**Running humanoid robot: product brief**

**Who and why**
- An events company stages road runs in which two-legged robots run beside people. It builds, repairs and carries its own machines, so its crew must be able to take one apart at the roadside.
- It needs an untethered running humanoid robot, 30 a year.

**What it must do**
- Run at 10 km/h on tarmac, with a flight phase, for 30 minutes on one battery.
- Cope with road camber up to 5° to either side, and follow bends down to 5 m radius.
- Swing its arms as a runner does. It carries no load and needs no hands.

**Size and mass**
- 1.6 to 2.0 m tall; at most 600 mm wide with its arms hanging.
- 55 kg with battery.

**What it must fit**
- The fleet's chargers: lithium packs of 57.6 V nominal, changed without tools.
- The fleet's sensors: a laser scanner, 102 mm across and 51 mm high, with a free view all round; a forward depth camera, 124 × 29 × 26 mm; a navigation receiver, 60 mm across.
- An overhead hoist, from which it hangs when switched off.

**Safety and surroundings**
- Crew steady it at the chest and flanks, which must be soft.
- A stop on the robot and one by radio each cut power to all drives, even if one switching contact sticks. The computers stay on.
- Dry, dusty roads, 0 to 35 °C.

**The maker**
- A small-series machine builder with turning, sheet metal, milling, welding, grinding, 3D printing and electronics assembly. Suppliers offer castings, forgings, mouldings, extrusions, composites, rubber, gears, heat treatment and coatings.

# The design

**What a running step asks of a leg**

I plan for landings of 2.5 body weights. At the 55 kg target that is 1,350 N. My link masses come to more: 18.0 kg for the trunk and 22.7 kg for each side's leg and arm, 63 kg in all. So I size for 2.5 × 63 × 9.81 = 1,550 N.

- Ankle: the ball of the foot lies about 118 mm ahead of the joint, so 1,550 × 0.118 = 183 N m.
- Knee: if it stands 170 mm ahead of the load's line, 264 N m.
- Hip roll: with the foot under the robot's middle, 110 mm inside the hip, 171 N m.
- Swing: the leg comes forward through 76° in about 0.35 s. That is 3.8 rad/s on average and twice that at the peak.

Camber needs a foot that rolls. A 5 m bend turns the robot about 11° in each 1 m stride, so the hip needs yaw. That makes six axes a leg: hip roll, yaw and pitch, knee, ankle pitch and roll. Four an arm let it swing, bend and keep clear of the body. Twenty in all.

**Low gearing, so that a landing can turn the drive**

A 100:1 reducer would allow a small motor. But at 3,000 rpm it gives only 3.1 rad/s, too slow for the swing, and it multiplies the rotor's inertia by 10,000. Stepped planets give 1 + (54/12) × (84/18) = 22:1 in one carrier. The output then reaches 14.3 rad/s, and the factor is 484.

Four module sizes serve all axes, each with a frameless motor and a crossed roller output bearing:

- Large, 140 mm across, at hip pitch and knee: 17 × 22 × 0.97 = 363 N m peak, 128 rated.
- Medium, 114 mm, at hip roll and yaw: 203 peak, 70 rated.
- Ankle, 72 mm, with a bought 25:1 planetary set: 94 peak, 33 rated.
- Small, 70 mm, in the arms, with a bought hollow 27:1 cycloidal set: 33 peak, 11 rated. An outstretched 3.2 kg arm needs 3.2 × 9.81 × 0.3 = 9.4.

Housings are turned from 7075 aluminium. The large and medium modules' gears are 16MnCr5; they are hobbed or broached, case-hardened, and then honed by a gear shop. Each module carries its own driver board and reads both rotor and output angle, so it knows its position at power-on.

**Three hip axes without a collision**

With all hip axes through one point, the roll drive would stand behind the hip at pitch height. When the thigh swings 45° back, its 76 mm radius barrel is centred 106 mm behind and 106 mm below the hip, and runs into that drive. So the roll axis sits 140 mm higher, with the yaw drive upright in front of it. A milled 7075 cradle and bracket join the three drives. The pelvis wall holds each roll drive in a deep collar.

**Keeping the leg's weight high**

A drive on the knee's axis is simplest, but it swings 400 mm from the hip. At 150 mm each kilogram has (150/400)², a seventh, of the inertia. So the knee drive sits on the outside of the thigh and works a parallelogram with 44 mm arms.

The arms lean 25°, which makes the lever equal at both ends of the 0 to 130° range. Milled stops keep the linkage off its dead centres. At the stop 4° past straight the lever is only 15.8 mm, so peak torque puts 363/0.0158 = 23 kN in the rod. Its eyes have 2 × 4.5 × 20 mm of 7075: 128 MPa, up to trebled at the hole's edge, against a yield near 500. The needle bearings are rated at 40 kN static.

**Two small motors for one ankle**

Separate pitch and roll drives at the ankle would need a 114 mm medium module for pitch alone, at the worst place for inertia. Instead two ankle modules sit in the shank, 88 and 165 mm below the knee. Each turns a 50 mm crank, and rods reach the heel 60 mm behind the joint. Together they pitch the foot with 2 × 94 × 60/50 = 226 N m; against each other they roll it.

The controller keeps the cranks within 60° of square. There a rod carries up to 94/0.025 = 3.8 kN. Its 12 mm bar, 351 mm between ball centres at the longest, buckles near 5.8 kN. The motor housings lie on heat-conducting paste in the shank's bores, so the shank is their heat sink.

**A trunk built round the battery**

The trunk is a cage of milled 6061 plates: two sides that seat the shoulder drives, two shelves, a bulkhead and a collar plate. The pack slides in from the back between the shelves onto a blind-mate plug, and a bar under two thumb screws holds it. The scanner stands on top of the mast, above everything else. Two M10 eye bolts in the collar plate take the hoist.

**Processes for thirty robots**

Most structural pieces are needed 30 or 60 times a year. That doesn't repay casting dies, and the links need bearing seats anyway, so they are milled from billet with cutter radii in their pockets. Flat sheet pieces and rubber bushes are laser cut. Arm covers are printed in nylon powder with 2 mm walls and no draft. The chest cover is large and plain, so it is vacuum formed in ASA with 1.5° of draft. Foam bumpers are bonded to its front and flanks, and foam pads between them.

**Power, stop and cables**

Sixteen cells in series give 57.6 V. The 60 A main fuse allows 3.5 kW without end. One large motor at its rating takes 6 N m × 314 rad/s = 1.9 kW, or 33 A, so each leg has a 40 A fuse.

The button and the radio stop each have two contacts, one for each of two contactors in series. Computers are fed ahead of them.

Bus and CAN run from drive to drive. Leg leads cross the joints in loops between tied holds. At the three shoulder axes the arm's leads run through the hollow drives, inside a tube that turns with the output.

**Assembly and service**

Modules are built and tested on the bench. Roll drives, cradles and pitch drives go on the pelvis wall; the finished cage is then screwed to it with twelve M6 screws. Thighs arrive with shanks and feet attached. Chest cover, mast, arms, back cover and battery follow. A whole leg comes off at the hip pitch drive's six flange screws, once its cable is untied and unplugged.

**Check against the brief**

The model that follows doesn't have the thicker hip cradles, the crank guards, the spreader bar and the vents' filters yet; they, the knee's load at its stop, the gear maker's answer on the ankles and the buyer's on mass hold up its release.

- 30 a year: met; no process needs a larger series.
- Height: met, 1,780 mm to the scanner's top.
- Width: met, about 583 mm over the fists. The flank bumpers hold the hanging arms about 5° out, so each fist reaches 187 + 50 + 623 × sin 5° = 291 mm from the middle. That is why the bumpers are only 29 mm thick beside the elbows: 15 mm more would hold the arms 8° out and make it 647 mm.
- 55 kg: missed, about 64 kg by estimate, wires included. Losing 9 kg would take lighter drives and links throughout, so the buyer is asked whether 64 kg will do, plus what the thicker cradles and the guards add.
- 10 km/h: to be tested. The drives have the peak torque, but the knee folds 76° in half a step: 7.6 rad/s on average and 15 at the peak, over its 14.3, so it must fold less. Balance and heat are unproven.
- 30 minutes: to be tested. The 864 Wh pack allows a mean of 1.7 kW.
- Camber: the road's 5° and about 7° of lean, with the foot under the robot's middle, take 12° of roll. The foot has ±20°, but ±10° at the ends of its pitch, which the controller must avoid in stance; running on it is to be tested.
- 5 m bends: ±30° of yaw covers 11° a stride. At 10 km/h a 9° lean takes the inner foot's roll to 16°, and to 21° on adverse camber, where it must land wider; running them is to be tested.
- Arm swing: met, ±120° at the shoulder for a stride's 46° back and 20° forward.
- Battery voltage and change without tools: met, 16 × 3.6 = 57.6 V and two thumb screws.
- Sensors: met in fit and view; the navigation receiver sits under the scanner, so its reception is to be tested.
- Hoist: the eye bolts suffice, at 230 kg each for 64 kg, but the spreader bar isn't in the model yet. It must come with each robot and hold the slings 136 mm apart, 68 mm from the middle; the scanner and its plate reach 54 mm.
- Soft chest and flanks: met; between the bumpers, where the chest cover would be hard, lie a chest pad and two waist pads of foam, about 10 mm thick at the sides and more in front. The cover stays bare only round the vents and screws, and beside the shoulders, where the arms swing.
- Stops: to be tested on each robot; by the circuit, either contactor cuts all drives.
- Dust and temperature: to be tested. The motors are sealed, but the trunk is fan-cooled through open vents, which need filters; the cooling must be worked out with them.
- Taking apart at the roadside: to be tested. A leg comes off at six screws, but an arm's leads must first lose their plug housings.

Weak spots, which stay open:

- At every step each ankle gear set sees about 76 N m, and one of the two up to its drive's 94 when the load lies to one side of the foot: above its continuous 35, though under its peak of 100. Its maker must confirm that it lasts, as a stripped gear drops the robot.
- Peak knee torque against the straight-leg stop uses all of the two knee bearings' 25 kN static rating. That leaves nothing for shocks, so the controller must cut the torque there, or the bearings must grow.
- I estimate 310 MPa in the hip cradle at peak torque; it needs a fatigue test. 7075 endures only about 160 MPa in reversed load, so the cradle must first be thickened where the raised thigh leaves room, which adds mass.
- There are no brakes, so a stopped robot sinks down. To slow its fall, each driver board shorts its motor's windings when power is cut, on the charge left in its capacitors; drop tests must show how much room people need.
- The legs touch at 3° of inward lean on both hips, sooner once the ankle cranks have guards, and full yaw limits hip pitch to 100°. The controller keeps to both.
- The ankle cranks run in the open, so nobody handles the legs unless the stop is pressed. They need guards, which take some room between the legs; their shape has to be worked out round the swinging rods and the leads.

design.py (build123d, millimetres) builds the pieces and their assembly, and ends with product, the parts list, where each made piece names the folder of its shop programs. Its other words: bodies: what moves as one, the first standing still; joins: how the copies of a body hold; joints: a tree, each at 0 in the pose drawn; loops: pins that close a linkage; couples: gears, screws, belts and cables; order: each copy with the way it comes from, and how far; show: about six seconds of the product at work; yearly: how many are made in a year; spec: the ratings, loads, sizes and flows of such a product; drives: what moves each axis; tools: tool points with their payload; balances: it walks, flies, swims or balances; harnesses: wires and cables with their ends, holds and runs, cut to length. Part 1 of 5:

FILE: design.py
"""Running humanoid with twenty driven axes. X points backward, Y to the robot's right, Z up.

Limb pieces are drawn for the right side, hanging straight from their upper joint; trunk pieces count their heights from the hip pitch axis.
"""
import functools
import math
from bisect import bisect
from collections import defaultdict
from itertools import accumulate
from types import SimpleNamespace

from build123d import *


# ---------------------------------------------------------------- skeleton and pose
HIP_HEIGHT = 831.1
HIP_Y = 110
ROLL_Z = 140  # hip roll axis above the hip pitch axis
THIGH, SHANK, ANKLE_HEIGHT = 400, 440, 80
SHOULDER_X, SHOULDER_Z = -8, 607
SHOULDER_Y = 187
UPPER_ARM, FOREARM = 275, 370
LEFT, RIGHT = -1, 1
SIDES = {LEFT: "left", RIGHT: "right"}
POSE = {  # degrees from standing straight: left, right
    "hip roll": (0, 0), "hip yaw": (0, 0), "hip pitch": (59, -17), "knee": (70, 34), "ankle pitch": (19, 8), "ankle roll": (0, 0),
    "shoulder pitch": (-46, 20), "shoulder roll": (12, 12), "arm yaw": (0, 0), "elbow": (64, 77)}
RANGE = {  # each axis by itself; the controller keeps the limbs off each other and off the trunk, and the ankle's cranks within 60 degrees, which leaves 10 of roll at the ends of pitch
    "hip roll": (-25, 25), "hip yaw": (-30, 30), "hip pitch": (-45, 110), "knee": (0, 130), "ankle pitch": (-50, 30), "ankle roll": (-20, 20),
    "shoulder pitch": (-120, 120), "shoulder roll": (-10, 100), "arm yaw": (-90, 90), "elbow": (0, 130)}

# ---------------------------------------------------------------- fits and screws
PILOT, BOND, PRESS = 0.04, 0.06, 0.04  # on the diameter: play of a pilot, gap for glue, interference
TIGHT, SNUG, JOURNAL = 0.03, 0.02, 0.01  # interference of a dowel or bush in its reamed hole, of a bearing in its seat, and of a k5 journal or a thin ring's seat
LEAD_IN = 0.4
NIP = 0.03  # by which a link squeezes each ring of a crossed roller bearing, before it seats
RUNNING_GAP = 1  # between two links at a joint
CLEARANCE = {2: 2.4, 2.5: 2.9, 3: 3.4, 4: 4.5, 5: 5.5, 6: 6.6, 8: 9}  # ISO 273, medium
COUNTERBORE = {2: 4.3, 3: 6, 4: 7.5, 5: 9.5, 6: 11}
PITCH = {2: 0.4, 2.5: 0.45, 3: 0.5, 4: 0.7, 5: 0.8, 6: 1, 8: 1.25, 10: 1.5}
CAP_HEAD = {2: (3.8, 1.5), 3: (5.5, 2.5), 4: (7, 3), 5: (8.5, 4), 6: (10, 5), 8: (13, 6)}  # ISO 4762: head, key
BUTTON_HEAD = {3: (5.7, 1.65, 2), 4: (7.6, 2.2, 2.5), 8: (14, 4.4, 5)}  # ISO 7380: head, height, key
SUNK_HEAD, SUNK_KEY = 2.24, {4: 2.5, 5: 3, 6: 4, 8: 5}  # ISO 10642: head over thread, key
BALL_BEARINGS = {"6801": (12, 21, 5), "6802": (15, 24, 5), "4204": (20, 47, 18)}  # ISO 15: bore, outside, width
TAPPING_PILOT = 2.3
SHOULDER_POST, SHANK_POST, PELVIS_POST, BUSH_T = 17, 35, 25, 8  # standoffs that hold leads; thickness of the rubber bushes
STANDOFFS = {SHOULDER_POST: (3, 5.5), SHANK_POST: (3, 5.5), PELVIS_POST: (4, 7)}  # thread, across flats
TIE_MOUNT, TIE_FLOOR, TIE_THREAD = (8, 12, 6), 1.5, 6.2  # screwed saddle for a cable tie: along the bundle, across, high; under its M3 screw; depth of its hole
CORNER, SMALL_CORNER, DEEP_CORNER = 5.5, 3.5, 10.5  # inside radii that the cutters leave

# ---------------------------------------------------------------- drive modules
SUN_TEETH, WHEEL_TEETH, PINION_TEETH, RING_TEETH = 12, 54, 18, 84  # stepped planets
SUN_SHIFT, BACKLASH, RING_ADDENDUM = 0.4, 0.06, 0.75
STEPPED_RATIO = 1 + WHEEL_TEETH / SUN_TEETH * RING_TEETH / PINION_TEETH  # 22
SPLINE = 19  # in modules: the pinion's teeth, topped to this diameter, are the spline of its wheel
NEEDLE_PLAY, THRUST_WASHER = 0.012, 0.3  # a G6 bore over an h5 pin; DIN 988
CODE_DISC, CODE_GAP, CODE_TRACK = (29, 1.2), 1.3, 11.25  # the rotor's nonius disc; its height over the board; radius at which it is read
TUBE_MAGNET, TUBE_SENSOR = (12, 2.5), 8  # the arm modules' output magnet, and the radius of the sensor beside it
BOARD, BOARD_LIFT, SHIELD_WEB = 1.6, 3, 2
ROTOR_BEARING_W, WAVE_SPRING, MAGNET = 5, 0.5, 2
AIR_GAP, ROTOR_OVERHANG = 0.6, 1
FIN, FIN_GAP = 1.5, 4.5
COVER_FLANGE, COVER_RIM, GASKET = 3, 2.5, 5
SHIELD_FLANGE, SHIELD_PILOT, SHIELD_DOWEL = 1, 1, (2.5, 6)  # the end shield's rim between housing and cover; the lip that centres the cover; the pin that clocks it
COVER_SCREWS = (40, 90, 150)  # degrees to each side of the angled sockets
GEAR_WALL, GEAR_SEAL, GEAR_GROOVE = 1, 1.5, (2, 1.3)  # between gear room and motor: thickness, cord of the carrier's seal, and its gland's width and depth
SEAL_CORD, SEAL_GROOVE = 1, (1.3, 0.75)  # groove: width, depth
SENSE_ROD, FLANGE_FLOOR = 3, 3  # in the legs' modules it brings the output's angle from the floor of the flange to the board
WIRE_TUBE = (7, 6)  # outside, bore
HUB_STEP, SHAFT_WALL = 2.5, 2.5  # the rotor hub's seat over the journal: the rear bearing's shoulder; the wall under that journal
EDGE_SOCKET, MINI_FIT = (14.5, 6.6), (4.2, 9.6, 11.8)  # angled Mini-Fit: from the middle line, its pegs behind its mouth; pitch, across two rows, height
BUS_WAYS, KNEE_WAYS = (6, 6), (6, 4)  # contacts in a row of inlet and outlet: the knee's fused outlet takes only the ankle's plug
ANKLE_WAYS, SOCKET_WINDOW = 3, 13  # upright sockets: Mini-Fit 2x3 at the ankle, Micro-Fit 2x3 in the arm
BUS_PINS, KNEE_PINS, ARM_PINS = ([*["VBUS"] * n, "CANH", "SCREEN", *["GND"] * n, "CANL", None] for n in (4, 2, 1))
ANKLE_PINS, CONTACT_AMPS = ["VBUS", "VBUS", "CANH", "GND", "GND", "CANL"], 11  # of a Mini-Fit Plus high-current contact on AWG16


def module(**sizes):
    """A drive module about Z: its mounting face is z = 0, its output points to +z, and each level follows from the one before it."""
    d = SimpleNamespace(**sizes)
    d.race = (d.bore + d.outer) / 2  # circle of the crossed rollers
    d.snug, d.shrink = SNUG if d.m else JOURNAL, round(d.ring_od * 0.0009, 2)  # the thin bearing is only centred, as the links clamp its rings; the ring gear stays tight in the warm housing
    d.face, d.seat = 2 * d.proud, d.proud - d.width
    d.collar = d.seat - d.lip
    d.ring_top = d.collar - 0.5
    d.ring_floor = d.ring_top - d.ring_w
    d.web = d.ring_floor - d.lip
    if d.m:
        d.pin_r = d.m * (SUN_TEETH + WHEEL_TEETH) / 2
        d.post_r, d.post = d.pin_r + d.m, 10 * d.m
        d.wheel_top = d.web - 0.5
        d.wheel_floor = d.wheel_top - d.wheel_w
        d.cage_top = d.wheel_floor - 0.5
        d.cage_floor = d.cage_top - 5 * d.m
        d.cage_r, d.wall = round(d.pin_r + 6 * d.m) + GEAR_GROOVE[1], d.cage_top - 0.2
        d.stack_top = d.wheel_floor - GEAR_WALL - 2 - d.winding
        d.front_bearing = d.wheel_floor - 11  # behind the run-out of the hob
    else:
        d.pin_r = d.out_r
        d.stack_top = d.web - 0.5 - d.winding
        d.front_bearing = d.ring_floor - 0.5
    d.stack_floor = d.stack_top - d.stack
    d.hub_top = d.front_bearing - ROTOR_BEARING_W - 1.5
    d.shield = d.stack_floor - d.winding - 1
    d.rear_bearing = d.shield - 1 + WAVE_SPRING + ROTOR_BEARING_W
    d.back = d.shield - 3
    d.cover_seat = d.back - SHIELD_FLANGE
    d.heads = d.cover_seat - COVER_FLANGE
    d.board = d.shield - SHIELD_WEB - BOARD_LIFT
    d.roof = d.board - BOARD - d.room
    d.end = d.roof - d.skin
    d.bay = d.mouth - EDGE_SOCKET[1] - 0.5 if d.m else None  # from here outward the cover is open for the latches of angled plugs
    d.mount_r, d.cover_r = (d.od + d.outer) / 4, (d.od + d.motor + 1) / 4
    d.coil_out, d.coil_in = d.motor / 2 - 2, d.gap_d / 2 + 1
    d.lead_r = (d.coil_out + d.coil_in) / 2 - 0.5
    d.rated, d.peak = (round(t * d.ratio * d.efficiency) for t in d.torque)
    return d


LARGE = module(name="Large", od=140, bore=90, outer=115, width=13, proud=3, lip=2, plate=9, mount=(5, 12, 8), dowel=(4, 10), out=6, out_r=37, pin=8, pin_length=60, pin_out=5,
               m=1, ring_od=97, ring_w=16, wheel_w=10, key=(5, 12), needle=11, needle_w=13, post_screw=(5, 20), shaft=15, shaft_bearing=("6802", 24), hub_web=10, hollow=False,
               motor=125, stack=25, gap_d=102, rotor_bore=91, winding=6, slots=36, poles=42, lead=2.4, torque=(6, 17), amps=30, rpm=3000,
               ratio=STEPPED_RATIO, efficiency=0.97, cover=(3, 10), room=12.9, skin=1.5, pad=(-37, 15, 62), mouth=59)
MEDIUM = module(name="Medium", od=114, bore=70, outer=90, width=10, proud=3, lip=2, plate=9, mount=(5, 12, 8), dowel=(4, 10), out=5, out_r=28.5, pin=6, pin_length=50, pin_out=6,
                m=0.8, ring_od=79, ring_w=13, wheel_w=8, key=(5, 12), needle=9, needle_w=10, post_screw=(4, 16), shaft=12, shaft_bearing=("6801", 21), hub_web=8, hollow=False,
                motor=100, stack=20, gap_d=80, rotor_bore=70, winding=5.5, slots=24, poles=28, lead=2, torque=(3.3, 9.5), amps=18, rpm=2600,
                ratio=STEPPED_RATIO, efficiency=0.97, cover=(3, 10), room=12.9, skin=1.5, pad=(-33, 12, 40), mouth=44.5)
# The ankle's gear set has two planetary stages of 5:1, each a 12 sun in a 48 ring; the second has four planets of module 0.75, 12 wide.
ANKLE = module(name="Ankle", od=72, bore=35, outer=60, width=10, proud=2, lip=1, plate=6, mount=(3, 8, 8), dowel=(3, 8), out=4, out_r=13, pin=5, pin_length=24, pin_out=5.5,
               m=0, ring_od=54, ring_w=30, key=(3, 8), carrier=(42, 6), sun=(13, 8, 7), shaft=12, shaft_bearing=("6801", 21), hub_web=10, hollow=False,
               gear_set=("two-stage planetary reducer set 54 h6 x 30, 25:1, 35 N m, peak 100 N m", (270, 60, 4)),
               motor=60, stack=28, gap_d=43, rotor_bore=33, winding=4, slots=18, poles=20, lead=1.4, torque=(1.4, 4), amps=11, rpm=3800,
               ratio=25, efficiency=0.94, cover=(2, 8), room=4.9, skin=1.5, pad=(-17.5, 5, 34), socket=(19, 8, 16))
# The arm's gear set is one cycloidal stage, which leaves its middle free: two discs of 27 lobes on a hollow eccentric, in a ring of 28 pins.
SMALL = module(name="Small", od=70, bore=40, outer=51, width=5, proud=2, lip=1, plate=6, mount=(3, 8, 6), dowel=(3, 8), out=4, out_r=15, pin=3, pin_length=16, pin_out=3,
               m=0, ring_od=48, ring_w=17, key=(2.5, 6), carrier=(37, 6), sun=(15, 11, 10.2), shaft=12, shaft_bearing=("6801", 21), hub_web=6, hollow=True,
               gear_set=("hollow cycloidal reducer set 48 h6 x 17, 27:1, 14 N m, peak 36 N m", (95, 62, 5)),
               motor=60, stack=10, gap_d=43, rotor_bore=33, winding=4, slots=18, poles=20, lead=1.2, torque=(0.5, 1.45), amps=4, rpm=3800,
               ratio=27, efficiency=0.85, cover=(2, 8), room=4.9, skin=1.5, pad=ANKLE.pad, socket=(18, 7.5, 15))  # socket: x, y, window
PHASE_LEADS, SENSOR_LEADS = (150, 180, 210), (106, 112)  # degrees round the stator
LEAD_PLAY = 0.4  # of a motor lead in the board
BOARD_SCREWS = (80, 280)  # degrees

# ---------------------------------------------------------------- pelvis and hip
PELVIS_TOP, PELVIS_SKIN, PELVIS_SKIRT = 214, 6, 186
PELVIS_X, PELVIS_Y, PELVIS_RIM = (-62, 88), 172, 3
PELVIS_POCKETS = [[(-53, 12), (34, 12), (34, 92), (-53, 92)], [(-50, 120), (34, 120), (34, 162), (-32, 162)]]  # beside the cage
WALL_X, WALL_TOP = (72, 106), 204
WALL_ARCH, WALL_POST, WALL_RIM = 190, (30, 156), (4.5, 3)  # top of the arch for the leads; y and z of their posts; wall of a collar at its sides, and below
WALL_FLANGE, RIB = (58, 10), 12  # flange: front edge, thickness
WALL_ROWS, WALL_SCREW_Y = (64, 80), (54, 146, 162)  # two rows take the hips' pitching moment
WALL_SCREWS = [(x, s * y) for x in WALL_ROWS for y in WALL_SCREW_Y for s in SIDES]
SADDLE, SADDLE_PLATE = 42, 8  # half width, thickness
BRACKET_GUSSET = (46, 62, 28, 42)  # its shoulder's place, half width and radius, and its foot, from the drive's axis
CHEEK_Y, CHEEK = 62, [(-50, 96, 20), (-22, 112, 40), (44, 146, 60)]  # the cradle's cheeks: half width, and x, z and radius along their top
CRADLE_TIES = [(20, 113, 45), (-10, 101, 60)]  # x, z and droop of the holds of the roll lead and the yaw lead
GUSSET_RUN_OUT, GUSSET_TOP = 20, 18  # radius; height over the saddle's axis
ROLL_SEAT = Plane((81, 0, ROLL_Z), x_dir=(0, -1, 0), z_dir=(-1, 0, 0))
YAW_SEAT = Plane((0, 0, 96), x_dir=(1, 0, 0), z_dir=(0, 0, -1))
PITCH_SEAT = Plane((0, 44, 0), x_dir=(1, 0, 0), z_dir=(0, 1, 0))
RELIEF_TAB = [(-5, 72, 4), (34, 69, 40), (70, 32, 20), (112, 26, 4)], [(94, 21, 4), (50, 24, 8), (28, 54, 30), (-5, 58, 4)]  # half of its outer and its inner edge
TAB_T, TAB_TIES = 2, 103  # thickness, and radius of the cable ties
YAW_CLOCK, PITCH_CLOCK, KNEE_CLOCK = 90, 0, 55  # where each drive's sockets point, in degrees about its axis

# ---------------------------------------------------------------- thigh and knee
HIP_DISC, KNEE_DRIVE, BARREL, KNEE_END = 80, 150, 76, 36
THIGH_OUTLINE = [(0, -KNEE_DRIVE, BARREL), (83, -275, 150), (0, -THIGH, KNEE_END), (87, -305, -70)]  # circles: x, z, radius
DISC_Y, THIGH_Y, THIGH_SKIN, THIGH_WALL = (54, 63), 31, 3, 3
CRADLE_Y = DISC_Y[0] - RUNNING_GAP / 2  # under the front of the cradle's cheeks, where the raised thigh passes
THIGH_POCKET = [(-56, -228), (14, -228), (0, -275), (-7, -366), (-38, -366), (-56, -315)]  # in the frame's floor
DISC_POCKET = (64, 22)  # radius and width of the groove inside the hip disc's upper half, which carries no load
THIGH_EDGE, THIGH_MOUTH = 2, -322  # edge radius; where the walls end
THIGH_SCREWS = [(0, -80), (-49.5, -100.5), (-66.5, -205), (-61, -280), (11, -305), (48, -211.5), (70, -150)]
THIGH_DOWELS = [(-70, -150), (31.5, -245)]
OUTER_WINDOWS = [[(-60, -209, CORNER), (-24, -234), (-57, -250)], [(-20, -243), (-20, -277), (-52, -260)], [(-53, -270), (-28, -287), (-53, -304)]]
INNER_WINDOWS = [[(-54, -210), (-26, -210), (-52, -250)], [(-22, -216), (-4, -250), (-44, -250)], [(-17, -210), (12, -210), (2, -246)], [(-52, -270), (-10, -270), (-32, -306)]]
THIGH_CABLE_HOLE, KNEE_CABLE_HOLE = (55, -73, 24), (2, -338, 12)  # x, z, diameter
GROMMET = (8, 16, 1.5)  # bore, outside, lip
BUSH_HOLES, THIGH_NOTCH, THIGH_TIES, TIE_PAD = (4.6, -5.8), 8, [(24, -150), (-8, -292)], 4.5
KNEE_SEAT = Plane((0, THIGH_Y, -KNEE_DRIVE), x_dir=(1, 0, 0), z_dir=(0, -1, 0))
KNEE_LEVER, LEVER_LEAN = 44, 25  # parallelogram: arm, and its lean forward of the straight leg
KNEE_STOPS, KNEE_LUG = (-4, 131.5), (-4, -333)  # bends at which the shank meets the lug in the thigh; the lug's front and top
ROD_PIN, ROD_EYE, ROD_W, ROD_T, CRANK_DISC, CRANK_CAP = 20, 35, 20, 14, 6, (30, 4)
CLEVIS_Y, LEVER_END = ROD_W / 2 + 0.3, ROD_PIN / 2 + 6
KNEE_SHAFT, *KNEE_BEARING = BALL_BEARINGS["4204"]
KNEE_BOSS, KNEE_BOSS_Y, KNEE_CAP = 55, (22, 42), 3

# ---------------------------------------------------------------- shank, ankle and foot
ANKLE_DRIVES, ANKLE_BARREL = (88, 165), 39.5
SHANK_Y = (72, -31)  # the faces under the two cranks. Both drives stand outward, so that the inner crank leaves the other leg room
SLEEVE_Y, PASTE = 50, 0.06  # end of the lower barrel, past its stator; play of the housings in their bores, filled with heat-conducting paste
ANKLE_SEATS = [Plane((0, y - way * ANKLE.plate, -z), x_dir=(-1, 0, 0), z_dir=(0, way, 0)) for way, y, z in zip((1, -1), SHANK_Y, ANKLE_DRIVES)]
SHANK_HEAD, HEAD_Y, FORK_R, FORK_Y = 28, 20, 17, (16.1, 24.1)
SHANK_FLANK = [(HEAD_Y, 60, 0), (HEAD_Y, -220, 0), (17, -250, 90), (14, -350, 90), (FORK_Y[1], -392, 30), (FORK_Y[1], -465, 0)]  # y, z, radius
SHANK_POCKET, SHANK_WEB = [(-32, -207), (31, -207), (24.5, -275, 90), (16, -394), (-25, -394), (-28.5, -262, 90)], 3
HEAD_POCKET = [(-29, -28), (-31, -46), (29, -46), (27, -28)]
SHANK_TIE, SHANK_WAY = (-22, -52), (28, -sum(ANKLE_DRIVES) / 2, 15)  # x and z of the knee lead's post; x, z and diameter of the ways between the drives
ANKLE_LEVER, HEEL_LEVER, CRANK_DROOP = 50, 60, 8  # crank and heel; degrees by which the cranks point down when the foot is level
CRANK_T, CRANK_BOSS, HEEL_Y = 9, 6, 24
HEEL_BOSS, HEEL_ROOT = 20, 3  # diameter, and radius at its root
PITCH_PIN, ROLL_PIN, CROSS, CROSS_CORNER = 15, 10, (30, 30, 24), 6
PITCH_STOP, FORK_DEPTH, FOOT_NOSE = 34, 32, (-28, -19)  # the raised foot's nose lands on the floor of the shank's fork: degrees, that floor over the ankle, and x along it
ROLL_STOP, ROLL_FLOOR = 21, 15.5  # the cross lands on the floor between the rolled foot's lugs: degrees, and that floor under the ankle
FORK_GROOVE = (-22, 32, 8, 1.5)  # in the foot's rib, where the fork's rim comes as the foot rolls: z, length, height, depth
BALL, BALL_W, ROD_END_REACH, ANKLE_ROD = 19, 22, 42, 12
BALL_BOLT, BALL_NECK, BALL_FOOT = 8, 10.5, 14.5
BALL_STACK, ROD_SETBACK = RUNNING_GAP + CRANK_T + CRANK_BOSS + BALL_W / 2, 29  # a ball's centre over the shank, and beyond the end of its rod
CRANK_BALL = ANKLE_LEVER * math.cos(math.radians(CRANK_DROOP)), ANKLE_LEVER * math.sin(math.radians(CRANK_DROOP))
ROD_CENTRES = [math.dist((CRANK_BALL[0], abs(y) + BALL_STACK, -z - CRANK_BALL[1]), (HEEL_LEVER, HEEL_Y + BALL_W / 2, -SHANK)) for y, z in zip(SHANK_Y, ANKLE_DRIVES)]
ANKLE_RODS = [round(centres - 2 * ROD_SETBACK) for centres in ROD_CENTRES]
FOOT_Z, FOOT_Y, FOOT_WINDOW = (-58, -54), 10, (0, -42, 26, 13)  # window in the rib: x, z, length, height
FOOT_OUTLINE, LASTING = [(-141, 0, 28), (55, -4, 20), (55, 4, 20)], [(-141, 0, 23), (58, -13, 17), (58, 13, 17)]  # the plate, and the opening in the margin of the upper
WELT, SHOE_WALL, TREAD = -54, 2, 1.5
OUTSOLE = [(-178, WELT), (-173, -64), (-148, -66), (-136, -73), (-110, -76), (58, -76), (90, -70)]  # top of the rubber, from its toe cap to the heel
SHOE = [(x, -w, w, low, top, (2.6, 6), WELT) for x, w, low, top in (
    (-182, 38, -70, -36), (-140, 45, -77, -27), (-105, 48, -81, -15), (-60, 45, -81, 2), (-10, 41, -81, 6), (40, 42, -81, 6), (85, 41, -80, 4))]
SHOE_ENDS = dict(start=(34, "z"), end=(24, "dome"))
SHOE_COLLAR = [(-62, 30, 0), (-38, -27, 18), (69, -27, 14), (89, 30, 0)]  # x, z, radius

# ---------------------------------------------------------------- arm
CAGE_Y = (102, 110)
SHOULDER_SEAT = Plane((0, CAGE_Y[1] - SMALL.plate - SHOULDER_Y, 0), x_dir=(1, 0, 0), z_dir=(0, 1, 0))
ARM_ROLL_SEAT = Plane((30, 0, 0), x_dir=(0, -1, 0), z_dir=(1, 0, 0))
ARM_YAW_SEAT = Plane((0, 0, -59), x_dir=(0, -1, 0), z_dir=(0, 0, 1))
ELBOW_SEAT = Plane((0, 36, -UPPER_ARM), x_dir=(0, 0, 1), z_dir=(0, 1, 0))
ARM_RING, ARM_PLATE, NECK_GRIP, NECK_BORE, NECK_BUSH = 36, 7, 38, 20, 22
LINK_Z, LINK_WAY, LINK_TIE = (-52, -42), 6, -26
SPINE_Y, SPINE_HEAD, SLEEVE_SCREWS, CUFF_SCREWS = (36, 44), (46, -71, -89), (-150, -195), (-98, -114)  # head: y, top, bottom
SPINE_SCREWS = [(x, (SPINE_Y[0] + SPINE_HEAD[0]) / 2) for x in (-10.5, 0, 10.5)]
CAP_LUGS, LID_SCREWS, ELBOW_LUGS, ELBOW_LID_SCREW = [(-16, 39), (2, 42)], [(-14, -30), (14, -30)], [(-30, 30), (30, 30)], -32
COVER_WALL = 2
SHOULDER_CAP = [(-58, -48, 40, -40, 40, (2.1, 2.05), 0), (-20, -48, 40, -40, 47, (2, 2.05), 0), (36, -48, 40, -40, 55, (1.95, 2.05), 0)]
SHOULDER_LID = [(37, -42, 42, -52, 55, (2, 3.6), 0), (59, -41, 41, -52, 52, (2, 3.6), 0)]
ARM_CUFF = [(53, -40, 50, -42, 42, 2.5, 0), (85, -41, 50, -43, 43, 2.5, 0), (123, -39, 50, -39, 39, 2.4, 0)]  # rows down the arm
ARM_SLEEVE = [(124, -36, 49, -31, 31, 2.7, 0), (170, -35, 49, -30, 30, 2.7, 0), (222, -33, 49, -27, 27, 2.7, 0)]
ELBOW_CUP = [(-52, -51, 51, -51, 51, 2.7, 0), (0, -52, 52, -52, 52, 2.8, 0), (42, -51, 51, -51, 51, 2.7, 0)]  # rows along the elbow's axis
ELBOW_LID = (47, 17)  # radius, height
FOREARM_Y, FOREARM_TUBE, FITTING = 30, (20, 17), (28, -62, -95)  # fitting: width, top and end of its socket
SLEEVE_Z, SLEEVE_R, STRAP_Z = (-64, -232), (28, 22), (-130, -162)
FIST = [(285, -14, 14, -14, 14, 2, 0), (305, -16, 16, -17, 17, 2.2, 0), (335, -20, 20, -24, 24, 2.5, 0), (FOREARM, -19, 19, -22, 22, 2.5, 0)]
TUBE_Z = (-69, -339)

# ---------------------------------------------------------------- trunk and mast
BACK_X, BACK_T, CHEST_WALL, CHEST_Z, CHEST_EDGE = 88, 2, 2.3, (215, 653), 22
CHEST_DRAFT = 1.5
ARMPIT_R, ARMPIT_VENT, ARMPIT_HOLES = 68, 10, range(246, 295, 12)  # the curved vent under each shoulder, as a row of holes: radius, width, degrees
CHEST = [(z, -w, w, 0, BACK_X - x, 5.5, 0) for z, w, x in (
    (205, 121, -54), (255, 124, -68), (300, 126, -79), (340, 126, -86), (400, 126, -91), (490, 126, -93), (570, 126, -86), (610, 126, -74), (CHEST_Z[1], 126, -66))]
CHEST_SCREWS, BUFFER, BUFFER_SEAT = [(72, 310), (72, 590)], (10, 15), CAGE_Y[1] - 1.5
SHELF_Z, SHELF_T, SHELF_BARS, BAR, RAIL = (250, 442), 8, (-17, 81), 14, 3
SIDE_PLATE = [(-14, PELVIS_TOP, 0), (BACK_X, PELVIS_TOP, 0), (BACK_X, 644, 3), (-43.5, 644, 36), (-43.5, 580, 12), (-51, 566, 8), (-51, 440, 30), (-46, 282, 12)]
SIDE_WINDOWS = [[(-8, 236), (68, 236), (68, 284), (4, 284)], [(-29, 300), (45, 300), (45, 380), (-29, 380)], [(57, 324), (74, 324), (74, 378), (57, 378)], [(-36, 395), (74, 395), (74, 438), (-36, 438)],
                [(-37, 460), (62, 460), (-37, 553)], [(74, 466), (74, 574), (36, 574), (26, 560), (-26, 560)], [(40, 586), (58, 586), (74, 612), (74, 628), (40, 628)]]
CAGE_SCREWS, LEDGE_SCREWS, COLLAR_SCREWS = (-4, 20, 44), (67, 80), (44, 76)
COLLAR_Z, COLLAR_X = (632, 644), 34
SIDE_TIES, SHELF_TIE, PELVIS_TIE = {LEFT: [(-33, 452), (2, 452)], RIGHT: [(-33, 452)]}, 50, (56, 38)  # x and z; x; x and y
BULKHEAD_X, BULKHEAD_Z, BULKHEAD_SCREWS = (-51, -43), (461, 567), (471, 550)
POWER_BOARD, POWER_HOLES, STANDOFF = (196, 104), [(y, z) for y in (-80, 0, 80) for z in (-47, 47)], 6
POWER_SOCKETS = {"J1": (0, -34), "J2": (-62, -39), "J3": (62, -39), "J4": (-86, -26), "J5": (86, -26), "J6": (-68, 8), "J7": (-49, -3), "J8": (49, -3), "J9": (18, 46), "J10": (-24, 46),
                 "F1": (29.5, -34), "F2": (-65, -14.5), "F3": (59, -14.5), "F4": (-88, -11.5), "F5": (84, -11.5)}
BUS_VOLTS, PACK_AMPS, LEG_AMPS, ANKLE_AMPS, ARM_AMPS = 57.6, 60, 40, 22, 3  # what each lead carries without end
HEAVY_D, SHANK_D, ANKLE_D, ARM_D, LIGHT_D = 8.3, 6.6, 6, 3.4, 3.9  # bundles: to the hip and knee, to the ankle, between its drives, in an arm, to a computer
BATTERY_X, BATTERY_Y, TRAY_Y, BATTERY_SOCKET = (-55, 90), 45, 53, 428
DOCK_PLUG, DOCK_FLANGE, DOCK_BAR, DOCK_SCREWS = (26, 12, 10), 6, 4, 18  # the plug's nose; thickness of its flange, and of the bar; y of their screws
COMPUTER, COMPUTER_AT, COMPUTER_HOLES = (110, 110, 36), (8, 340), 94
PORTS, PORT_HEIGHT = (-36, -18, 0, 18, 36), 16
FAN, FAN_AT, FAN_HOLES = (50, 15), (76, 340), 40
BACK_SCREW_Y, LATCH_Y, LATCH_T = 79, 62, 3
IMU, IMU_X, IMU_HOLES = (44, 30, 16), 0, 36
STOP_BOX, STOP_BOX_Z, STOP_Z = (47, 92), (574, 656), 602  # depth and width; bottom and top; button
STOP_SCREWS = [(y, z) for y in (-39, 39) for z in (582, 622)]
RADIO_AT = (-27, 639)
RESET_AT, RESET = (27, 638), 12  # the reset button and its thread
LOOM_TIES, LOOM_D = [(0, 476), (-14, 558)], (3.3, 4.8)  # y and z of the ties on the back cover, and their bundles: to the fans, to the stop box
EYE_AT = (52, 68)
MAST_X, NECK, NECK_SCREWS, NECK_PILOT = 12, 40, 14.5, 18
DECK_Z, CROWN_Z, MAST_PLATE = 688, 803, 6
MAST_THREAD = 13  # depth of the blind M4 holes
MAST_POST, POST_Y, STRUT_AT, STRUT = (20, 8), 47.5, (60, 18), 10
SCANNER, SCANNER_X, SCANNER_SCREWS, SCANNER_WINDOW = (102, 51), 16, 30, (16, 28)
BEACON, BEACON_FEET = (60, 30, 12), 24  # diameter, height, feet
CAMERA, CAMERA_Z = (26, 124, 29), 755
CHEST_BUMPER = [(188, -40, 40, 66, 140, 2.3), (230, -46, 46, 56, 156, 2.4), (286, -58, 58, 70, 177, 2.6), (353, -70, 70, 82, 197, 2.6),
                (427, -72, 72, 87, 203, 2.6), (490, -64, 64, 92, 192, 2.4), (541, -56, 56, 97, 182, 2.2)]  # rows upward; depths count forward
FLANK_BUMPER = [(x, low, top, y - 29, y + out, 2.3, y) for x, low, top, y, out in (  # thinner beside the elbows, so that the arms hang within the robot's width
    (-148, 157, 243, 88, 29), (-102, 154, 286, 104, 29), (-70, 180, 322, 120, 29), (-40, 230, 346, 131, 27), (2, 278, 373, 141, 14), (60, 305, 392, 147, 12), (100, 314, 394, 148, 29), (146, 320, 390, 148, 29))]
PAD_Y = 136  # outside of the foam pads between the bumpers
PAD_SIDE = [(-120, 282), (-70, 332), (-40, 356), (2, 383), (60, 402), (100, 406), (100, 526), (-60, 526, 8), (-33, 650), (-120, 650)]  # the chest pad's bounds in x and z: over the flank bumpers, under the vents
PAD_FRONT = [(66, 532, 30), (66, 270, 0), (150, 270, 0), (150, 526, 0), (122, 526, 0), (122, 640, 30)]  # half of them in y and z: round the chest bumper's foot, and narrow between the shoulders
PAD_PLAN = [(-105, -PAD_Y, 50), (84, -PAD_Y), (84, PAD_Y), (-105, PAD_Y, 50)]
WAIST_PAD = [(-32, 219), (84, 219), (84, 297), (60, 297), (2, 269), (-32, 230)]  # x and z, under a flank bumper


# ================================================================ sketching and features
def level(z):
    return Plane.XY.offset(z)


def flank(y):
    """Sketches in x and z; it faces -y."""
    return Plane.XZ.offset(-y)


def station(x):
    """Sketches in y and z; it faces +x."""
    return Plane.YZ.offset(x)


def behind(plane):
    return Plane(plane.origin, x_dir=plane.x_dir, z_dir=-plane.z_dir)


def clocked(plane, degrees):
    return Plane(plane.location * Rot(0, 0, degrees))


def polar(r, degrees):
    return r * math.cos(math.radians(degrees)), r * math.sin(math.radians(degrees))


def circle_of(r, count, start=0):
    return [polar(r, start + k * 360 / count) for k in range(count)]


def square_of(side, at=(0, 0)):
    return [(at[0] + i * side / 2, at[1] + j * side / 2) for i in (-1, 1) for j in (-1, 1)]


def face_of(edges):
    face = Face(Wire(edges))
    return face if face.normal_at().Z > 0 else -face


def belt(circles):
    """The outline that runs anticlockwise round circles (x, y, radius); a negative radius is a hollow."""
    tangents = []
    for (x0, y0, r0), (x1, y1, r1) in zip(circles, circles[1:] + circles[:1]):
        tangents.append(math.degrees(math.atan2(y1 - y0, x1 - x0) - math.acos((r0 - r1) / math.hypot(x1 - x0, y1 - y0))))
    on = lambda c, a: Vector(c[0], c[1]) + Vector(*polar(c[2], a))
    edges = []
    for k, c in enumerate(circles):
        come, go = tangents[k - 1], tangents[k]
        sweep_angle = (go - come) % 360 if c[2] > 0 else -((come - go) % 360)
        edges += [Edge.make_three_point_arc(on(c, come), on(c, come + sweep_angle / 2), on(c, go)), Edge.make_line(on(c, go), on(circles[(k + 1) % len(circles)], go))]
    return face_of(edges)


def outline(corners, radius=0):
    """A polygon whose corners (x, y) or (x, y, radius) are rounded."""
    points, ends, edges = [Vector(c[0], c[1]) for c in corners], [], []
    for k, (p, corner) in enumerate(zip(points, corners)):
        r = corner[2] if len(corner) > 2 else radius
        u, v = (points[k - 1] - p).normalized(), (points[(k + 1) % len(points)] - p).normalized()
        half = math.radians(u.get_angle(v)) / 2
        ends.append((p + u * (r / math.tan(half)), p + v * (r / math.tan(half))))
        if r:
            edges.append(Edge.make_three_point_arc(ends[-1][0], p + (u + v).normalized() * (r / math.sin(half) - r), ends[-1][1]))
    return face_of(edges + [Edge.make_line(a[1], b[0]) for a, b in zip(ends, ends[1:] + ends[:1]) if (a[1] - b[0]).length > 1e-6])


def milled(sketch, radius):
    """What a cutter of that radius clears of a pocket's outline."""
    return face_of(sketch.faces()[0].outer_wire().offset_2d(-radius).offset_2d(radius).edges())


def turned(corners, at=Plane.XY, mode=Mode.ADD):
    """Revolves a profile of corners (radius, z) or (radius, z, chamfer) about the plane's normal."""
    points = []
    for k, corner in enumerate(corners):
        p = Vector(*corner[:2])
        sides = (corners[k - 1], corners[(k + 1) % len(corners)])
        points += [p + (Vector(*q[:2]) - p).normalized() * corner[2] for q in sides] if len(corner) > 2 else [p]
    with BuildSketch(Plane(at.origin, x_dir=at.x_dir, z_dir=-at.y_dir)) as half:
        add(outline([(p.X, p.Y) for p in points]))
    revolve(half.sketch.faces(), Axis(at.origin, at.z_dir), mode=mode)


def rounds(plane, points, d, z0, z1, mode=Mode.ADD):
    """Cylinders at points of a plane, from z0 to z1 along its normal."""
    with BuildSketch(plane.offset(z0)) as circles:
        with Locations(*points):
            Circle(d / 2)
    extrude(circles.sketch, z1 - z0, dir=plane.z_dir, mode=mode)


def holes(plane, points, d, z0, z1):
    rounds(plane, points, d, z0, z1, Mode.SUBTRACT)


def countersunk(plane, points, d, depth):
    """Holes for ISO 10642 screws, from the plane downward."""
    for point in points:
        head, shank = d * SUNK_HEAD / 2, CLEARANCE[d] / 2
        turned([(0, 0), (head, 0), (shank, shank - head), (shank, -depth), (0, -depth)], Plane(plane.location * Pos(*point)), Mode.SUBTRACT)


def lead_ins(plane, points, d):
    """Chamfers on holes of diameter d, whose mouths lie in the plane."""
    for point in points:
        turned([(0, 0), (d / 2 + LEAD_IN, 0), (d / 2 - 0.1, -LEAD_IN - 0.1), (0, -LEAD_IN - 0.1)], Plane(plane.location * Pos(*point)), Mode.SUBTRACT)


def make_ring(outside, bore, z0, z1, edge=0.0):
    """A plain ring, sleeve or pin about Z."""
    edge = (edge,) if edge else ()
    with BuildPart() as ring:
        turned([(bore / 2, z0), (outside / 2, z0, *edge), (outside / 2, z1, *edge), (bore / 2, z1)])
    return ring.part


def handed(part, side):
    return part if side == RIGHT else mirror(part, Plane.XZ)


def flank_points(m, teeth, shift, thinned, radii):
    """Radius and half angle, in degrees, along the flank of a 20 degree involute tooth."""
    base, involute = m * teeth / 2 * math.cos(math.radians(20)), lambda a: math.tan(a) - a
    half = (math.pi / 2 + 2 * shift * math.tan(math.radians(20)) - thinned / m) / teeth + involute(math.radians(20))
    return [(r, math.degrees(half - involute(math.acos(min(base / r, 1))))) for r in radii]


def gear(m, teeth, shift=0):
    """A spur gear's outline with a tooth on +x."""
    root, tip = m * (teeth / 2 + shift - 1.25), m * (teeth / 2 + shift + 1)
    start = max(root, m * teeth / 2 * math.cos(math.radians(20)))
    foot, low, middle, top = flank_points(m, teeth, shift, BACKLASH, (root, start, 0.6 * start + 0.4 * tip, tip))
    edges = []
    for k in range(teeth):
        at = lambda point, way, tooth=k: polar(point[0], tooth * 360 / teeth + way * point[1])
        for way in (-1, 1):
            edges.append(Edge.make_three_point_arc(at(low, way), at(middle, way), at(top, way)))
            if start > root:
                edges.append(Edge.make_line(at(foot, way), at(low, way)))
        edges += [Edge.make_line(at(top, -1), at(top, 1)), Edge.make_line(at(foot, 1), at(foot, -1, k + 1))]
    return face_of(edges)


def ring_teeth(m):
    """The broached bore of a ring gear, with a gap on +x."""
    radii = [m * (RING_TEETH / 2 + h) for h in (-RING_ADDENDUM, 0.2, 1.25)]
    side = flank_points(m, RING_TEETH, 0, -BACKLASH - 0.03, radii)
    return [polar(r, k * 360 / RING_TEETH + way * a) for k in range(RING_TEETH) for way in (-1, 1) for r, a in side[::-way]]


# ================================================================ lofted bodies
def section(x, y0, y1, z0, z1, n, mid, slope, side):
    """The outline across X at x: y0 to y1 wide at height mid, z0 to z1 high. n: 2 an ellipse, 3 full, 6 nearly square; (above, below) if they differ. Both halves lean in from mid by slope, the draft."""
    y, half, edges = (y0 + y1) / 2, (y1 - y0) / 2, []
    for high, power in zip((z1 - mid, z0 - mid), n if isinstance(n, tuple) else (n, n)):
        if abs(high) < 1e-6:
            edges.append(Edge.make_line((x, y1, mid), (x, y0, mid)))
            continue
        lean = min(slope * abs(high), 0.6 * half)
        turns = [k * math.pi / 400 for k in range(401)]
        rise = [abs(math.sin(t)) ** (2 / power) if 0 < k < 400 else 0 for k, t in enumerate(turns)]
        fine = [Vector(x, y + (half - lean * r) * math.copysign(abs(math.cos(t)) ** (2 / power), math.cos(t)), mid + high * r) for t, r in zip(turns, rise)]
        run = [0, *accumulate((b - a).length for a, b in zip(fine, fine[1:]))]
        spots = [(bisect(run, s := run[-1] * k / 12) - 1, s) for k in range(1, 12)]
        points = [fine[0], *(fine[i] + (fine[i + 1] - fine[i]) * ((s - run[i]) / (run[i + 1] - run[i])) for i, s in spots), fine[-1]]
        ways = [Vector(0, -lean, way * high).normalized() * (run[-1] / 12) for way in (1, -1)]
        edges.append(Edge.make_spline(points, ways, parameters=list(range(13)), scale=False))
    return Wire([edges[side < 0], Edge.make_line((x, y0, mid), (x, y1, mid))] if side else edges)


def rounded(s, depth, how):
    """Rows that close the end s over depth: a "dome", a barrel about "y" or "z" (which narrows at its tip, for draft), or "flat" with an edge of that radius."""
    x, y0, y1, z0, z1, n, mid = s
    y, out = (y0 + y1) / 2, []
    for f in (0.12, 0.2, 0.3, 0.4, 0.5, 0.6, 0.7, 0.8, 0.87, 0.93, 0.97, 0.99, 1):
        fy, fz = {"dome": (f, f), "y": (1, f), "z": (f, 1 - (1 - f) ** 4 * 1.3), "flat": (1, 1)}[how]
        edge = abs(depth) * (1 - f) * (how == "flat")
        out.append((x + depth * (1 - math.sqrt(1 - f * f)), y + (y0 - y) * fy + edge, y + (y1 - y) * fy - edge, mid + (z0 - mid) * fz + edge, mid + (z1 - mid) * fz - edge, n, mid))
    return out


def even(rows):
    """Rows at even steps, on curves that pass through the given ones and never overshoot them: a loft through uneven sections bulges."""
    flat = [(*r[:5], *(r[5] if isinstance(r[5], tuple) else (r[5], r[5])), r[6]) for r in rows]
    steps = [math.hypot(b[0] - a[0], max(abs(v - u) for u, v in zip(a[1:5], b[1:5]))) for a, b in zip(flat, flat[1:])]
    rates = [[(v - u) / h for u, v in zip(a, b)] for a, b, h in zip(flat, flat[1:], steps)]
    slopes = [rates[0], *([2 * p * q / (p + q) if p * q > 0 else 0 for p, q in zip(a, b)] for a, b in zip(rates, rates[1:])), rates[-1]]
    out, count = [], min(max(round(sum(steps) / 15), 20), 40)
    for i in range(count):
        s, k = i * sum(steps) / (count - 1), 0
        while k < len(steps) - 1 and s > steps[k]:
            s, k = s - steps[k], k + 1
        t, h = s / steps[k], steps[k]
        r = [(1 + 2 * t) * (1 - t) ** 2 * a + t * (1 - t) ** 2 * h * p + t * t * (3 - 2 * t) * b + t * t * (t - 1) * h * q for a, b, p, q in zip(flat[k], flat[k + 1], slopes[k], slopes[k + 1])]
        out.append((*r[:5], (r[5], r[6]), r[7]))
    return out


def laid(rows, wall, start, end, past):
    rows = [(*r[:5], r[5] if len(r) > 5 else 2.5, r[6] if len(r) > 6 else (r[3] + r[4]) / 2) for r in rows]
    if wall:
        slope = lambda k, i: (rows[min(k + 1, len(rows) - 1)][i] - rows[max(k - 1, 0)][i]) / (rows[min(k + 1, len(rows) - 1)][0] - rows[max(k - 1, 0)][0])
        rows = [(r[0], *(r[i] + wall * math.hypot(1, slope(k, i)) * (1 if i % 2 else -1) for i in range(1, 5)), *r[5:]) for k, r in enumerate(rows)]
    for way, how in ((1, start), (-1, end)):
        first, rest = (rows[0], rows[1:]) if way > 0 else (rows[-1], rows[-2::-1])
        first = (first[0] + way * (wall if how else -past * bool(wall)), *first[1:])
        rows = ((rounded(first, way * max(how[0] - wall, 1), how[1]) if how else [first]) + rest)[::way]
    return even(rows)


def body(rows, wall=0.0, start=None, end=None, side=0, past=1.0, draft=1.5, at=Plane.XY):
    """A smooth solid along X through rows (x, y0, y1, z0, z1, n, mid); n and mid may be left off; mid = z0 (a flat bottom) is for solid bodies with square or dome ends only.
    start, end: (depth, "dome", "y", "z" or "flat") closes that end inside the first or last x, round or with an edge radius, and the next row lies further in than depth; None cuts it square and leaves it open.
    With wall: the room inside, which runs past an open end. side: 1 or -1 gives only what lies above or below mid; a room then reaches 1 past it, so that a half shell is the one less the other. at: where X, Y and Z lie."""
    rows = [(*r[:6], r[6] - side * bool(wall)) for r in laid(rows, wall, start, end, past)]
    near = [(rows[max(k - 1, 0)], rows[min(k + 1, len(rows) - 1)]) for k in range(len(rows))]
    steep = [min(math.hypot(1, max(abs(b[1] - a[1]), abs(b[2] - a[2])) / (b[0] - a[0])), 4) for a, b in near]
    return Solid.make_loft([at * section(*r, math.tan(math.radians(draft)) * s, side) for r, s in zip(rows, steep)])


# ================================================================ standard parts
def make_screw(standard, d, length):
    """The face that bears lies on z = 0 (a countersunk head's top), and the shank points to -z."""
    tip = [(0, -length), (d / 2, -length, 0.12 * d)]
    if standard == "ISO4762":
        head, key = CAP_HEAD[d]
        top, profile = d, [(d / 2, 0), (head / 2, 0), (head / 2, d, 0.1 * d), (0, d)]
    elif standard == "ISO10642":
        head, key = d * SUNK_HEAD, SUNK_KEY[d]
        top, profile = 0, [(d / 2, (d - head) / 2), (head / 2, 0), (0, 0)]
    else:
        head, top, key = BUTTON_HEAD[d] if standard == "ISO7380" else (5.5, 2.4, 2)
        profile = [(d / 2, 0), (head / 2, 0), (head / 2, 0.2 * top), (0.41 * head, 0.65 * top), (0.26 * head, top), (0, top)]
    with BuildPart() as screw:
        turned(tip + profile)
        with BuildSketch(level(top)):
            RegularPolygon(key / 2, 6, major_radius=False)
        extrude(amount=-0.55 * d if standard == "ISO4762" else -0.4 * d, mode=Mode.SUBTRACT)
    return screw.part


def make_hexagon(flats, bore, height):
    """A nut or a spacer."""
    with BuildPart() as nut:
        with BuildSketch():
            RegularPolygon(flats / 2, 6, major_radius=False)
            Circle(bore / 2, mode=Mode.SUBTRACT)
        extrude(amount=height)
    return nut.part


def make_dowel(d, length):
    return make_ring(d, 0, 0, length, min(0.1 * d, 0.8))


def make_ball_bearing(size, ring):
    """The inner or outer ring of a sealed ball bearing, standing on z = 0."""
    bore, outside, width = BALL_BEARINGS[size]
    race = lambda r: [(r, 0), (r, 0.35 * width), (r + 0.1 * width, 0.35 * width), (r + 0.1 * width, 0.65 * width), (r, 0.65 * width), (r, width)]  # the balls as one ridge
    parting = bore / 2 + 0.16 * (outside - bore)
    with BuildPart() as part:
        turned(race(parting) + [(bore / 2, width, 0.3), (bore / 2, 0, 0.3)] if ring == "inner" else race(parting + 0.05) + [(outside / 2, width, 0.3), (outside / 2, 0, 0.3)])
    return part.part


def make_needle_bearing():
    """Cup and needles as one sleeve."""
    bore, r = ROD_PIN / 2 + 0.01, ROD_PIN / 2 + 3
    with BuildPart() as cup:
        turned([(bore, 0, 0.8), (r, 0, 0.5), (r, ROD_W, 0.5), (bore, ROD_W, 0.8)])
    return cup.part


def make_rod_end_body():
    """The ball's centre is the origin, its bore runs along y, and the stud points to -z."""
    with BuildPart() as eye:
        turned([(0, -4), (13.5, -4, 1), (13.5, 4, 1), (0, 4)], Plane.XZ)
        turned([(0, -11.5), (3.5, -11.5), (4, -15.5), (4, -ROD_END_REACH, 0.9), (0, -ROD_END_REACH)])
        Sphere(BALL / 2 + 0.04, rotation=(90, 0, 0), mode=Mode.SUBTRACT)
    return eye.part


def make_rod_end_ball():
    """A necked ball, which tilts 30 degrees each way and stands on a wide foot."""
    neck, foot, end = BALL_NECK / 2, BALL_FOOT / 2, BALL_W / 2
    with BuildPart() as ball:
        Sphere(BALL / 2, rotation=(90, 0, 0))
        half = [(0, end), (foot, end), (foot, end - 1), (neck, end - 2.5)]
        turned(half + [(r, -z) for r, z in half[::-1]], Plane.XZ)
        holes(Plane.XZ, [(0, 0)], BALL_BOLT, -end, end)
    return ball.part


def make_flanged_bush(bore):
    with BuildPart() as bush:
        turned([(bore / 2, 1), (bore / 2 + 4, 1), (bore / 2 + 4, 0), (bore / 2 + 1, 0), (bore / 2 + 1, -8, 0.3), (bore / 2, -8)])
    return bush.part


def make_circlip():
    """DIN 471, 10 x 1."""
    with BuildPart() as clip:
        with BuildSketch():
            with Locations((0, -0.4)):
                Circle(6.2)
            with Locations((-2.2, 6.2), (2.2, 6.2)):
                Circle(1.7)
                Circle(0.75, mode=Mode.SUBTRACT)
            Circle(4.8, mode=Mode.SUBTRACT)
            with Locations((0, 6)):
                Rectangle(1.2, 6, mode=Mode.SUBTRACT)
        extrude(amount=1)
    return clip.part


def make_tie_mount():
    length, width, height = TIE_MOUNT
    with BuildPart() as mount:
        with BuildSketch():
            RectangleRounded(length, width, 1.5)
        extrude(amount=height)
        with BuildSketch(Plane.XZ):  # the tie passes over the screw's head
            with Locations((0, height - 2)):
                Rectangle(4, 1.4)
        extrude(amount=width, both=True, mode=Mode.SUBTRACT)
        holes(Plane.XY, [(0, 0)], CLEARANCE[3], 0, height)
        holes(Plane.XY, [(0, 0)], COUNTERBORE[3], TIE_FLOOR, height)
    return mount.part


def make_standoff(length):
    """A hexagon with a stud below and a thread above."""
    d, flats = STANDOFFS[length]
    with BuildPart() as post:
        with BuildSketch():
            RegularPolygon(flats / 2, 6, major_radius=False)
        extrude(amount=length)
        turned([(0, -2 * d), (d / 2, -2 * d, 0.12 * d), (d / 2, 0), (0, 0)])
        holes(Plane.XY, [(0, 0)], d, length - 2 * d, length)
    return post.part


def make_split_bush(outside, bundle):
    """Rubber, slit to go round a lead, which it grips once it is pushed into its bore.."""
    with BuildPart() as bush:
        with BuildSketch():
            Circle(outside / 2 + 0.15)
            Circle(bundle / 2 - 0.1, mode=Mode.SUBTRACT)
            Rectangle(outside, 0.6, align=(Align.MIN, Align.CENTER), mode=Mode.SUBTRACT)
        extrude(amount=BUSH_T)
    return bush.part


def make_grommet():
    """In the thigh's skin, which lies from z = 0 upward."""
    r, bore, rim, lip = KNEE_CABLE_HOLE[2] / 2, GROMMET[0] / 2, GROMMET[1] / 2, GROMMET[2]
    with BuildPart() as grommet:
        turned([(bore, -lip, 0.8), (rim, -lip, 0.5), (rim, 0), (r, 0), (r, THIGH_SKIN), (rim, THIGH_SKIN), (rim, THIGH_SKIN + lip, 0.5), (bore, THIGH_SKIN + lip, 0.8)])
    return grommet.part


def make_eye_bolt():
    """DIN 580, M10."""
    with BuildPart() as eye:
        turned([(0, -17), (5, -17, 1), (5, 0), (12.5, 0), (12.5, 3), (8, 8), (0, 8)])
        with Locations((0, 0, 23)):
            Torus(17.5, 5, rotation=(90, 0, 0))
    return eye.part


def make_rubber_buffer():
    """An M4 stud below, an M4 thread above."""
    with BuildPart() as buffer:
        turned([(0, -6), (2, -6, 0.4), (2, 0), (BUFFER[0] / 2, 0), (BUFFER[0] / 2, BUFFER[1]), (2, BUFFER[1]), (2, BUFFER[1] - 8), (0, BUFFER[1] - 8)])
    return buffer.part


def make_thumb_screw():
    """DIN 464, M4 x 12."""
    with BuildPart() as screw:
        turned([(0, -12), (2, -12, 0.4), (2, 0), (4, 0), (4, 6), (8, 6, 0.4), (8, 9.5, 0.4), (0, 9.5)])
    return screw.part


# ================================================================ drive modules
def mount_holes(d):
    return circle_of(d.mount_r, d.mount[2], 180 / d.mount[2])


def cover_holes(d):
    return [polar(d.cover_r, s * a) for a in COVER_SCREWS for s in SIDES] if d.m else circle_of(d.cover_r, 4, 45)


def socket_width(ways):
    return MINI_FIT[1] + (ways - 2) * MINI_FIT[0]


def output_holes(d):
    return circle_of(d.out_r, 6, 30)


def key_places(d):
    return circle_of(d.ring_od / 2, 2, 90)


def board_holes(d):
    return [polar(d.motor / 2 - 5.5, a) for a in BOARD_SCREWS] + ([(d.motor / 2 - 30, 0)] if d.m else [])


def core_way(d):
    """The bore that runs clear of the wire tube or the sense rod."""
    return (WIRE_TUBE[0] if d.hollow else SENSE_ROD) + 1


def fin_grooves(d):
    """A housing's waist and cooling grooves: diameter at the root, upper and lower edge. The ankle's ribs lie in the shank's bore, and pass their heat to it."""
    first = d.web - 3
    barrel = [first - k * (FIN + FIN_GAP) for k in range(int((first + FIN - d.back - d.cover[1] + 1) // (FIN + FIN_GAP)))]
    return [(d.ring_od + d.key[0] + 5, d.seat - 3, d.ring_floor + 1)] + [(d.motor + 4, z, z - FIN_GAP) for z in barrel]

def make_housing(d):
    """The ring gear drops into the warmed housing against a shoulder, led by the two keys that are bonded to it."""
    shoulder = d.wall if d.m else d.stack_top
    r, seat, ring, relief = d.od / 2, (d.outer - d.snug) / 2, (d.ring_od - d.shrink) / 2, max(d.ring_od + 1, d.race + 2) / 2
    fins = [p for root, top, floor in fin_grooves(d) for p in ((r, top), (root / 2, top), (root / 2, floor), (r, floor))]
    with BuildPart() as housing:
        turned([(seat, 0, LEAD_IN), (r, 0, LEAD_IN), *fins, (r, d.back, LEAD_IN), (d.motor / 2 + 0.5, d.back, LEAD_IN), (d.motor / 2 + 0.5, d.shield),
                ((d.motor + BOND) / 2, d.shield), ((d.motor + BOND) / 2, shoulder), (d.motor / 2 - 1, shoulder), (d.motor / 2 - 1, d.web),
                (d.ring_od / 2 - 4, d.web), (d.ring_od / 2 - 4, d.ring_floor), (ring, d.ring_floor), (ring, d.seat - 1, 0.3),
                (relief, d.seat - 1), (relief, d.seat), (seat, d.seat)])
        holes(Plane.XY, key_places(d), d.key[0] + BOND, d.ring_top - d.key[1], d.seat)
        holes(Plane.XY, mount_holes(d), d.mount[0], d.seat - 3, 0)
        holes(Plane.XY, [(d.mount_r, 0)], d.dowel[0] - TIGHT, -d.dowel[1] / 2 - 1, 0)
        holes(Plane.XY, cover_holes(d), d.cover[0], d.back, d.back + d.cover[1] - 2.4)
        holes(Plane.XY, [(-d.cover_r, 0)], SHIELD_DOWEL[0] - SNUG, d.back, d.back + SHIELD_DOWEL[1] - 1)
    return housing.part


def make_crossed_roller(d, ring):
    """The rollers are one ridge on the inner ring."""
    p, h, middle = d.race / 2, d.width * 0.25, d.proud - d.width / 2
    with BuildPart() as part:
        if ring == "outer":
            turned([(p + 0.25, d.seat), (d.outer / 2, d.seat, 0.4), (d.outer / 2, d.proud, 0.4), (p + 0.25, d.proud), (p + 0.25, middle + h), (p + 0.25 + h, middle), (p + 0.25, middle - h)])
        else:
            turned([(d.bore / 2, d.seat, 0.4), (p - 0.25, d.seat), (p - 0.25, middle - h - 0.3), (p + h + 0.05, middle), (p - 0.25, middle + h + 0.3), (p - 0.25, d.proud), (d.bore / 2, d.proud, 0.4)])
    return part.part


def make_flange(d):
    """The output. Its three pins carry the planets, or drive a gear set's carrier, and stand out of it as dowels for the next link.
    At the ankle the link's screws pass through it, and clamp crank, flange and carrier together."""
    r, collar = (d.bore + JOURNAL) / 2, d.bore / 2 + d.lip + 1
    hollow = d.pin_r - d.pin
    dish = [((WIRE_TUBE[0] + 0.1) / 2, d.face, LEAD_IN)] if d.hollow else [((SENSE_ROD + 0.03) / 2, d.collar + FLANGE_FLOOR), (hollow, d.collar + FLANGE_FLOOR), (hollow, d.face, LEAD_IN)]
    with BuildPart() as flange:
        turned([(r, d.face, LEAD_IN), (r, d.seat), (collar, d.seat), (collar, d.collar), (dish[0][0], d.collar), *dish])
        holes(Plane.XY, circle_of(d.pin_r, 3), d.pin - TIGHT, d.collar, d.face)
        lead_ins(level(d.face), circle_of(d.pin_r, 3), d.pin - TIGHT)
        holes(Plane.XY, output_holes(d), CLEARANCE[d.out] if d is ANKLE else d.out, d.collar, d.face)
        if d.m:
            screw = d.post_screw[0]
            holes(Plane.XY, circle_of(d.post_r, 3, 60), CLEARANCE[screw], d.collar, d.face)
            holes(Plane.XY, circle_of(d.post_r, 3, 60), COUNTERBORE[screw], d.face - screw - 2, d.face)
    return flange.part


def make_ring_gear(d):
    """Case-hardened, as are sun and planets; all flanks are honed after the quench, and each planet's wheel in time with its pinion.
    A stride of 260 N m at the knee puts 1300 MPa on the flanks of both meshes, which endure 1500."""
    with BuildPart() as ring:
        turned([(0, d.ring_floor), (d.ring_od / 2, d.ring_floor, 0.5), (d.ring_od / 2, d.ring_top, 0.5), (0, d.ring_top)])
        with BuildSketch(level(d.ring_floor)):
            add(outline(ring_teeth(d.m)))
        extrude(amount=d.ring_w, mode=Mode.SUBTRACT)
        holes(Plane.XY, key_places(d), d.key[0] + BOND, d.ring_floor, d.ring_top)
    return ring.part


def planet_spline(m):
    """The wheel's broached bore, which fits the pinion's teeth without play. The wheel has three teeth to each of them, so every way that it goes on is the timed one."""
    side = flank_points(m, PINION_TEETH, 0, BACKLASH, [m * (SPLINE / 2 - h) for h in (1, 0.75, 0.4, 0)])
    return [polar(r, k * 360 / PINION_TEETH + way * a) for k in range(PINION_TEETH) for way in (-1, 1) for r, a in side[::-way]]


def make_planet_pinion(d):
    low, high = d.cage_top + THRUST_WASHER + 0.1, d.collar - THRUST_WASHER - 0.1
    with BuildPart() as pinion:
        with BuildSketch(level(low)):
            add(gear(d.m, PINION_TEETH))
        extrude(amount=high - low)
        add(make_ring(2 * SPLINE * d.m, SPLINE * d.m + SNUG, low, d.wheel_top), mode=Mode.SUBTRACT)
        holes(Plane.XY, [(0, 0)], d.needle + NEEDLE_PLAY, low, high)
        lead_ins(behind(level(low)), [(0, 0)], d.needle + NEEDLE_PLAY)
    return pinion.part


def make_planet_wheel(d):
    """Pressed on its pinion up to the full teeth."""
    with BuildPart() as wheel:
        with BuildSketch(level(d.wheel_floor)):
            add(gear(d.m, WHEEL_TEETH, -SUN_SHIFT))
            with PolarLocations(17.5 * d.m, 8):
                Circle(5.25 * d.m, mode=Mode.SUBTRACT)
            add(outline(planet_spline(d.m)), mode=Mode.SUBTRACT)
        extrude(amount=d.wheel_w)
    return wheel.part


def make_planet_cage(d):
    """The back of the carrier: three posts between the planets, the groove of the gear room's seal, and the seat of the rotor's front bearing."""
    rim, root, groove = d.cage_r - 0.15, d.cage_r - GEAR_GROOVE[1], (d.cage_top + d.cage_floor + GEAR_GROOVE[0]) / 2
    seat, end = (d.shaft_bearing[1] - JOURNAL) / 2, d.front_bearing - ROTOR_BEARING_W
    with BuildPart() as cage:
        turned([(seat - 1.5, d.cage_top), (rim, d.cage_top), (rim, groove), (root, groove), (root, groove - GEAR_GROOVE[0]), (rim, groove - GEAR_GROOVE[0]), (rim, d.cage_floor, 0.2),
                (seat + 2.5, d.cage_floor), (seat + 2.5, end, LEAD_IN), (seat, end, LEAD_IN), (seat, d.front_bearing), (seat - 1.5, d.front_bearing)])
        rounds(Plane.XY, circle_of(d.post_r, 3, 60), d.post, d.cage_top, d.collar)
        holes(Plane.XY, circle_of(d.post_r, 3, 60), d.post_screw[0], d.collar - 2.5 * d.post_screw[0], d.collar)
        holes(Plane.XY, circle_of(d.pin_r, 3), d.pin + 0.02, d.cage_floor, d.cage_top)
        lead_ins(level(d.cage_top), circle_of(d.pin_r, 3), d.pin + 0.02)
    return cage.part
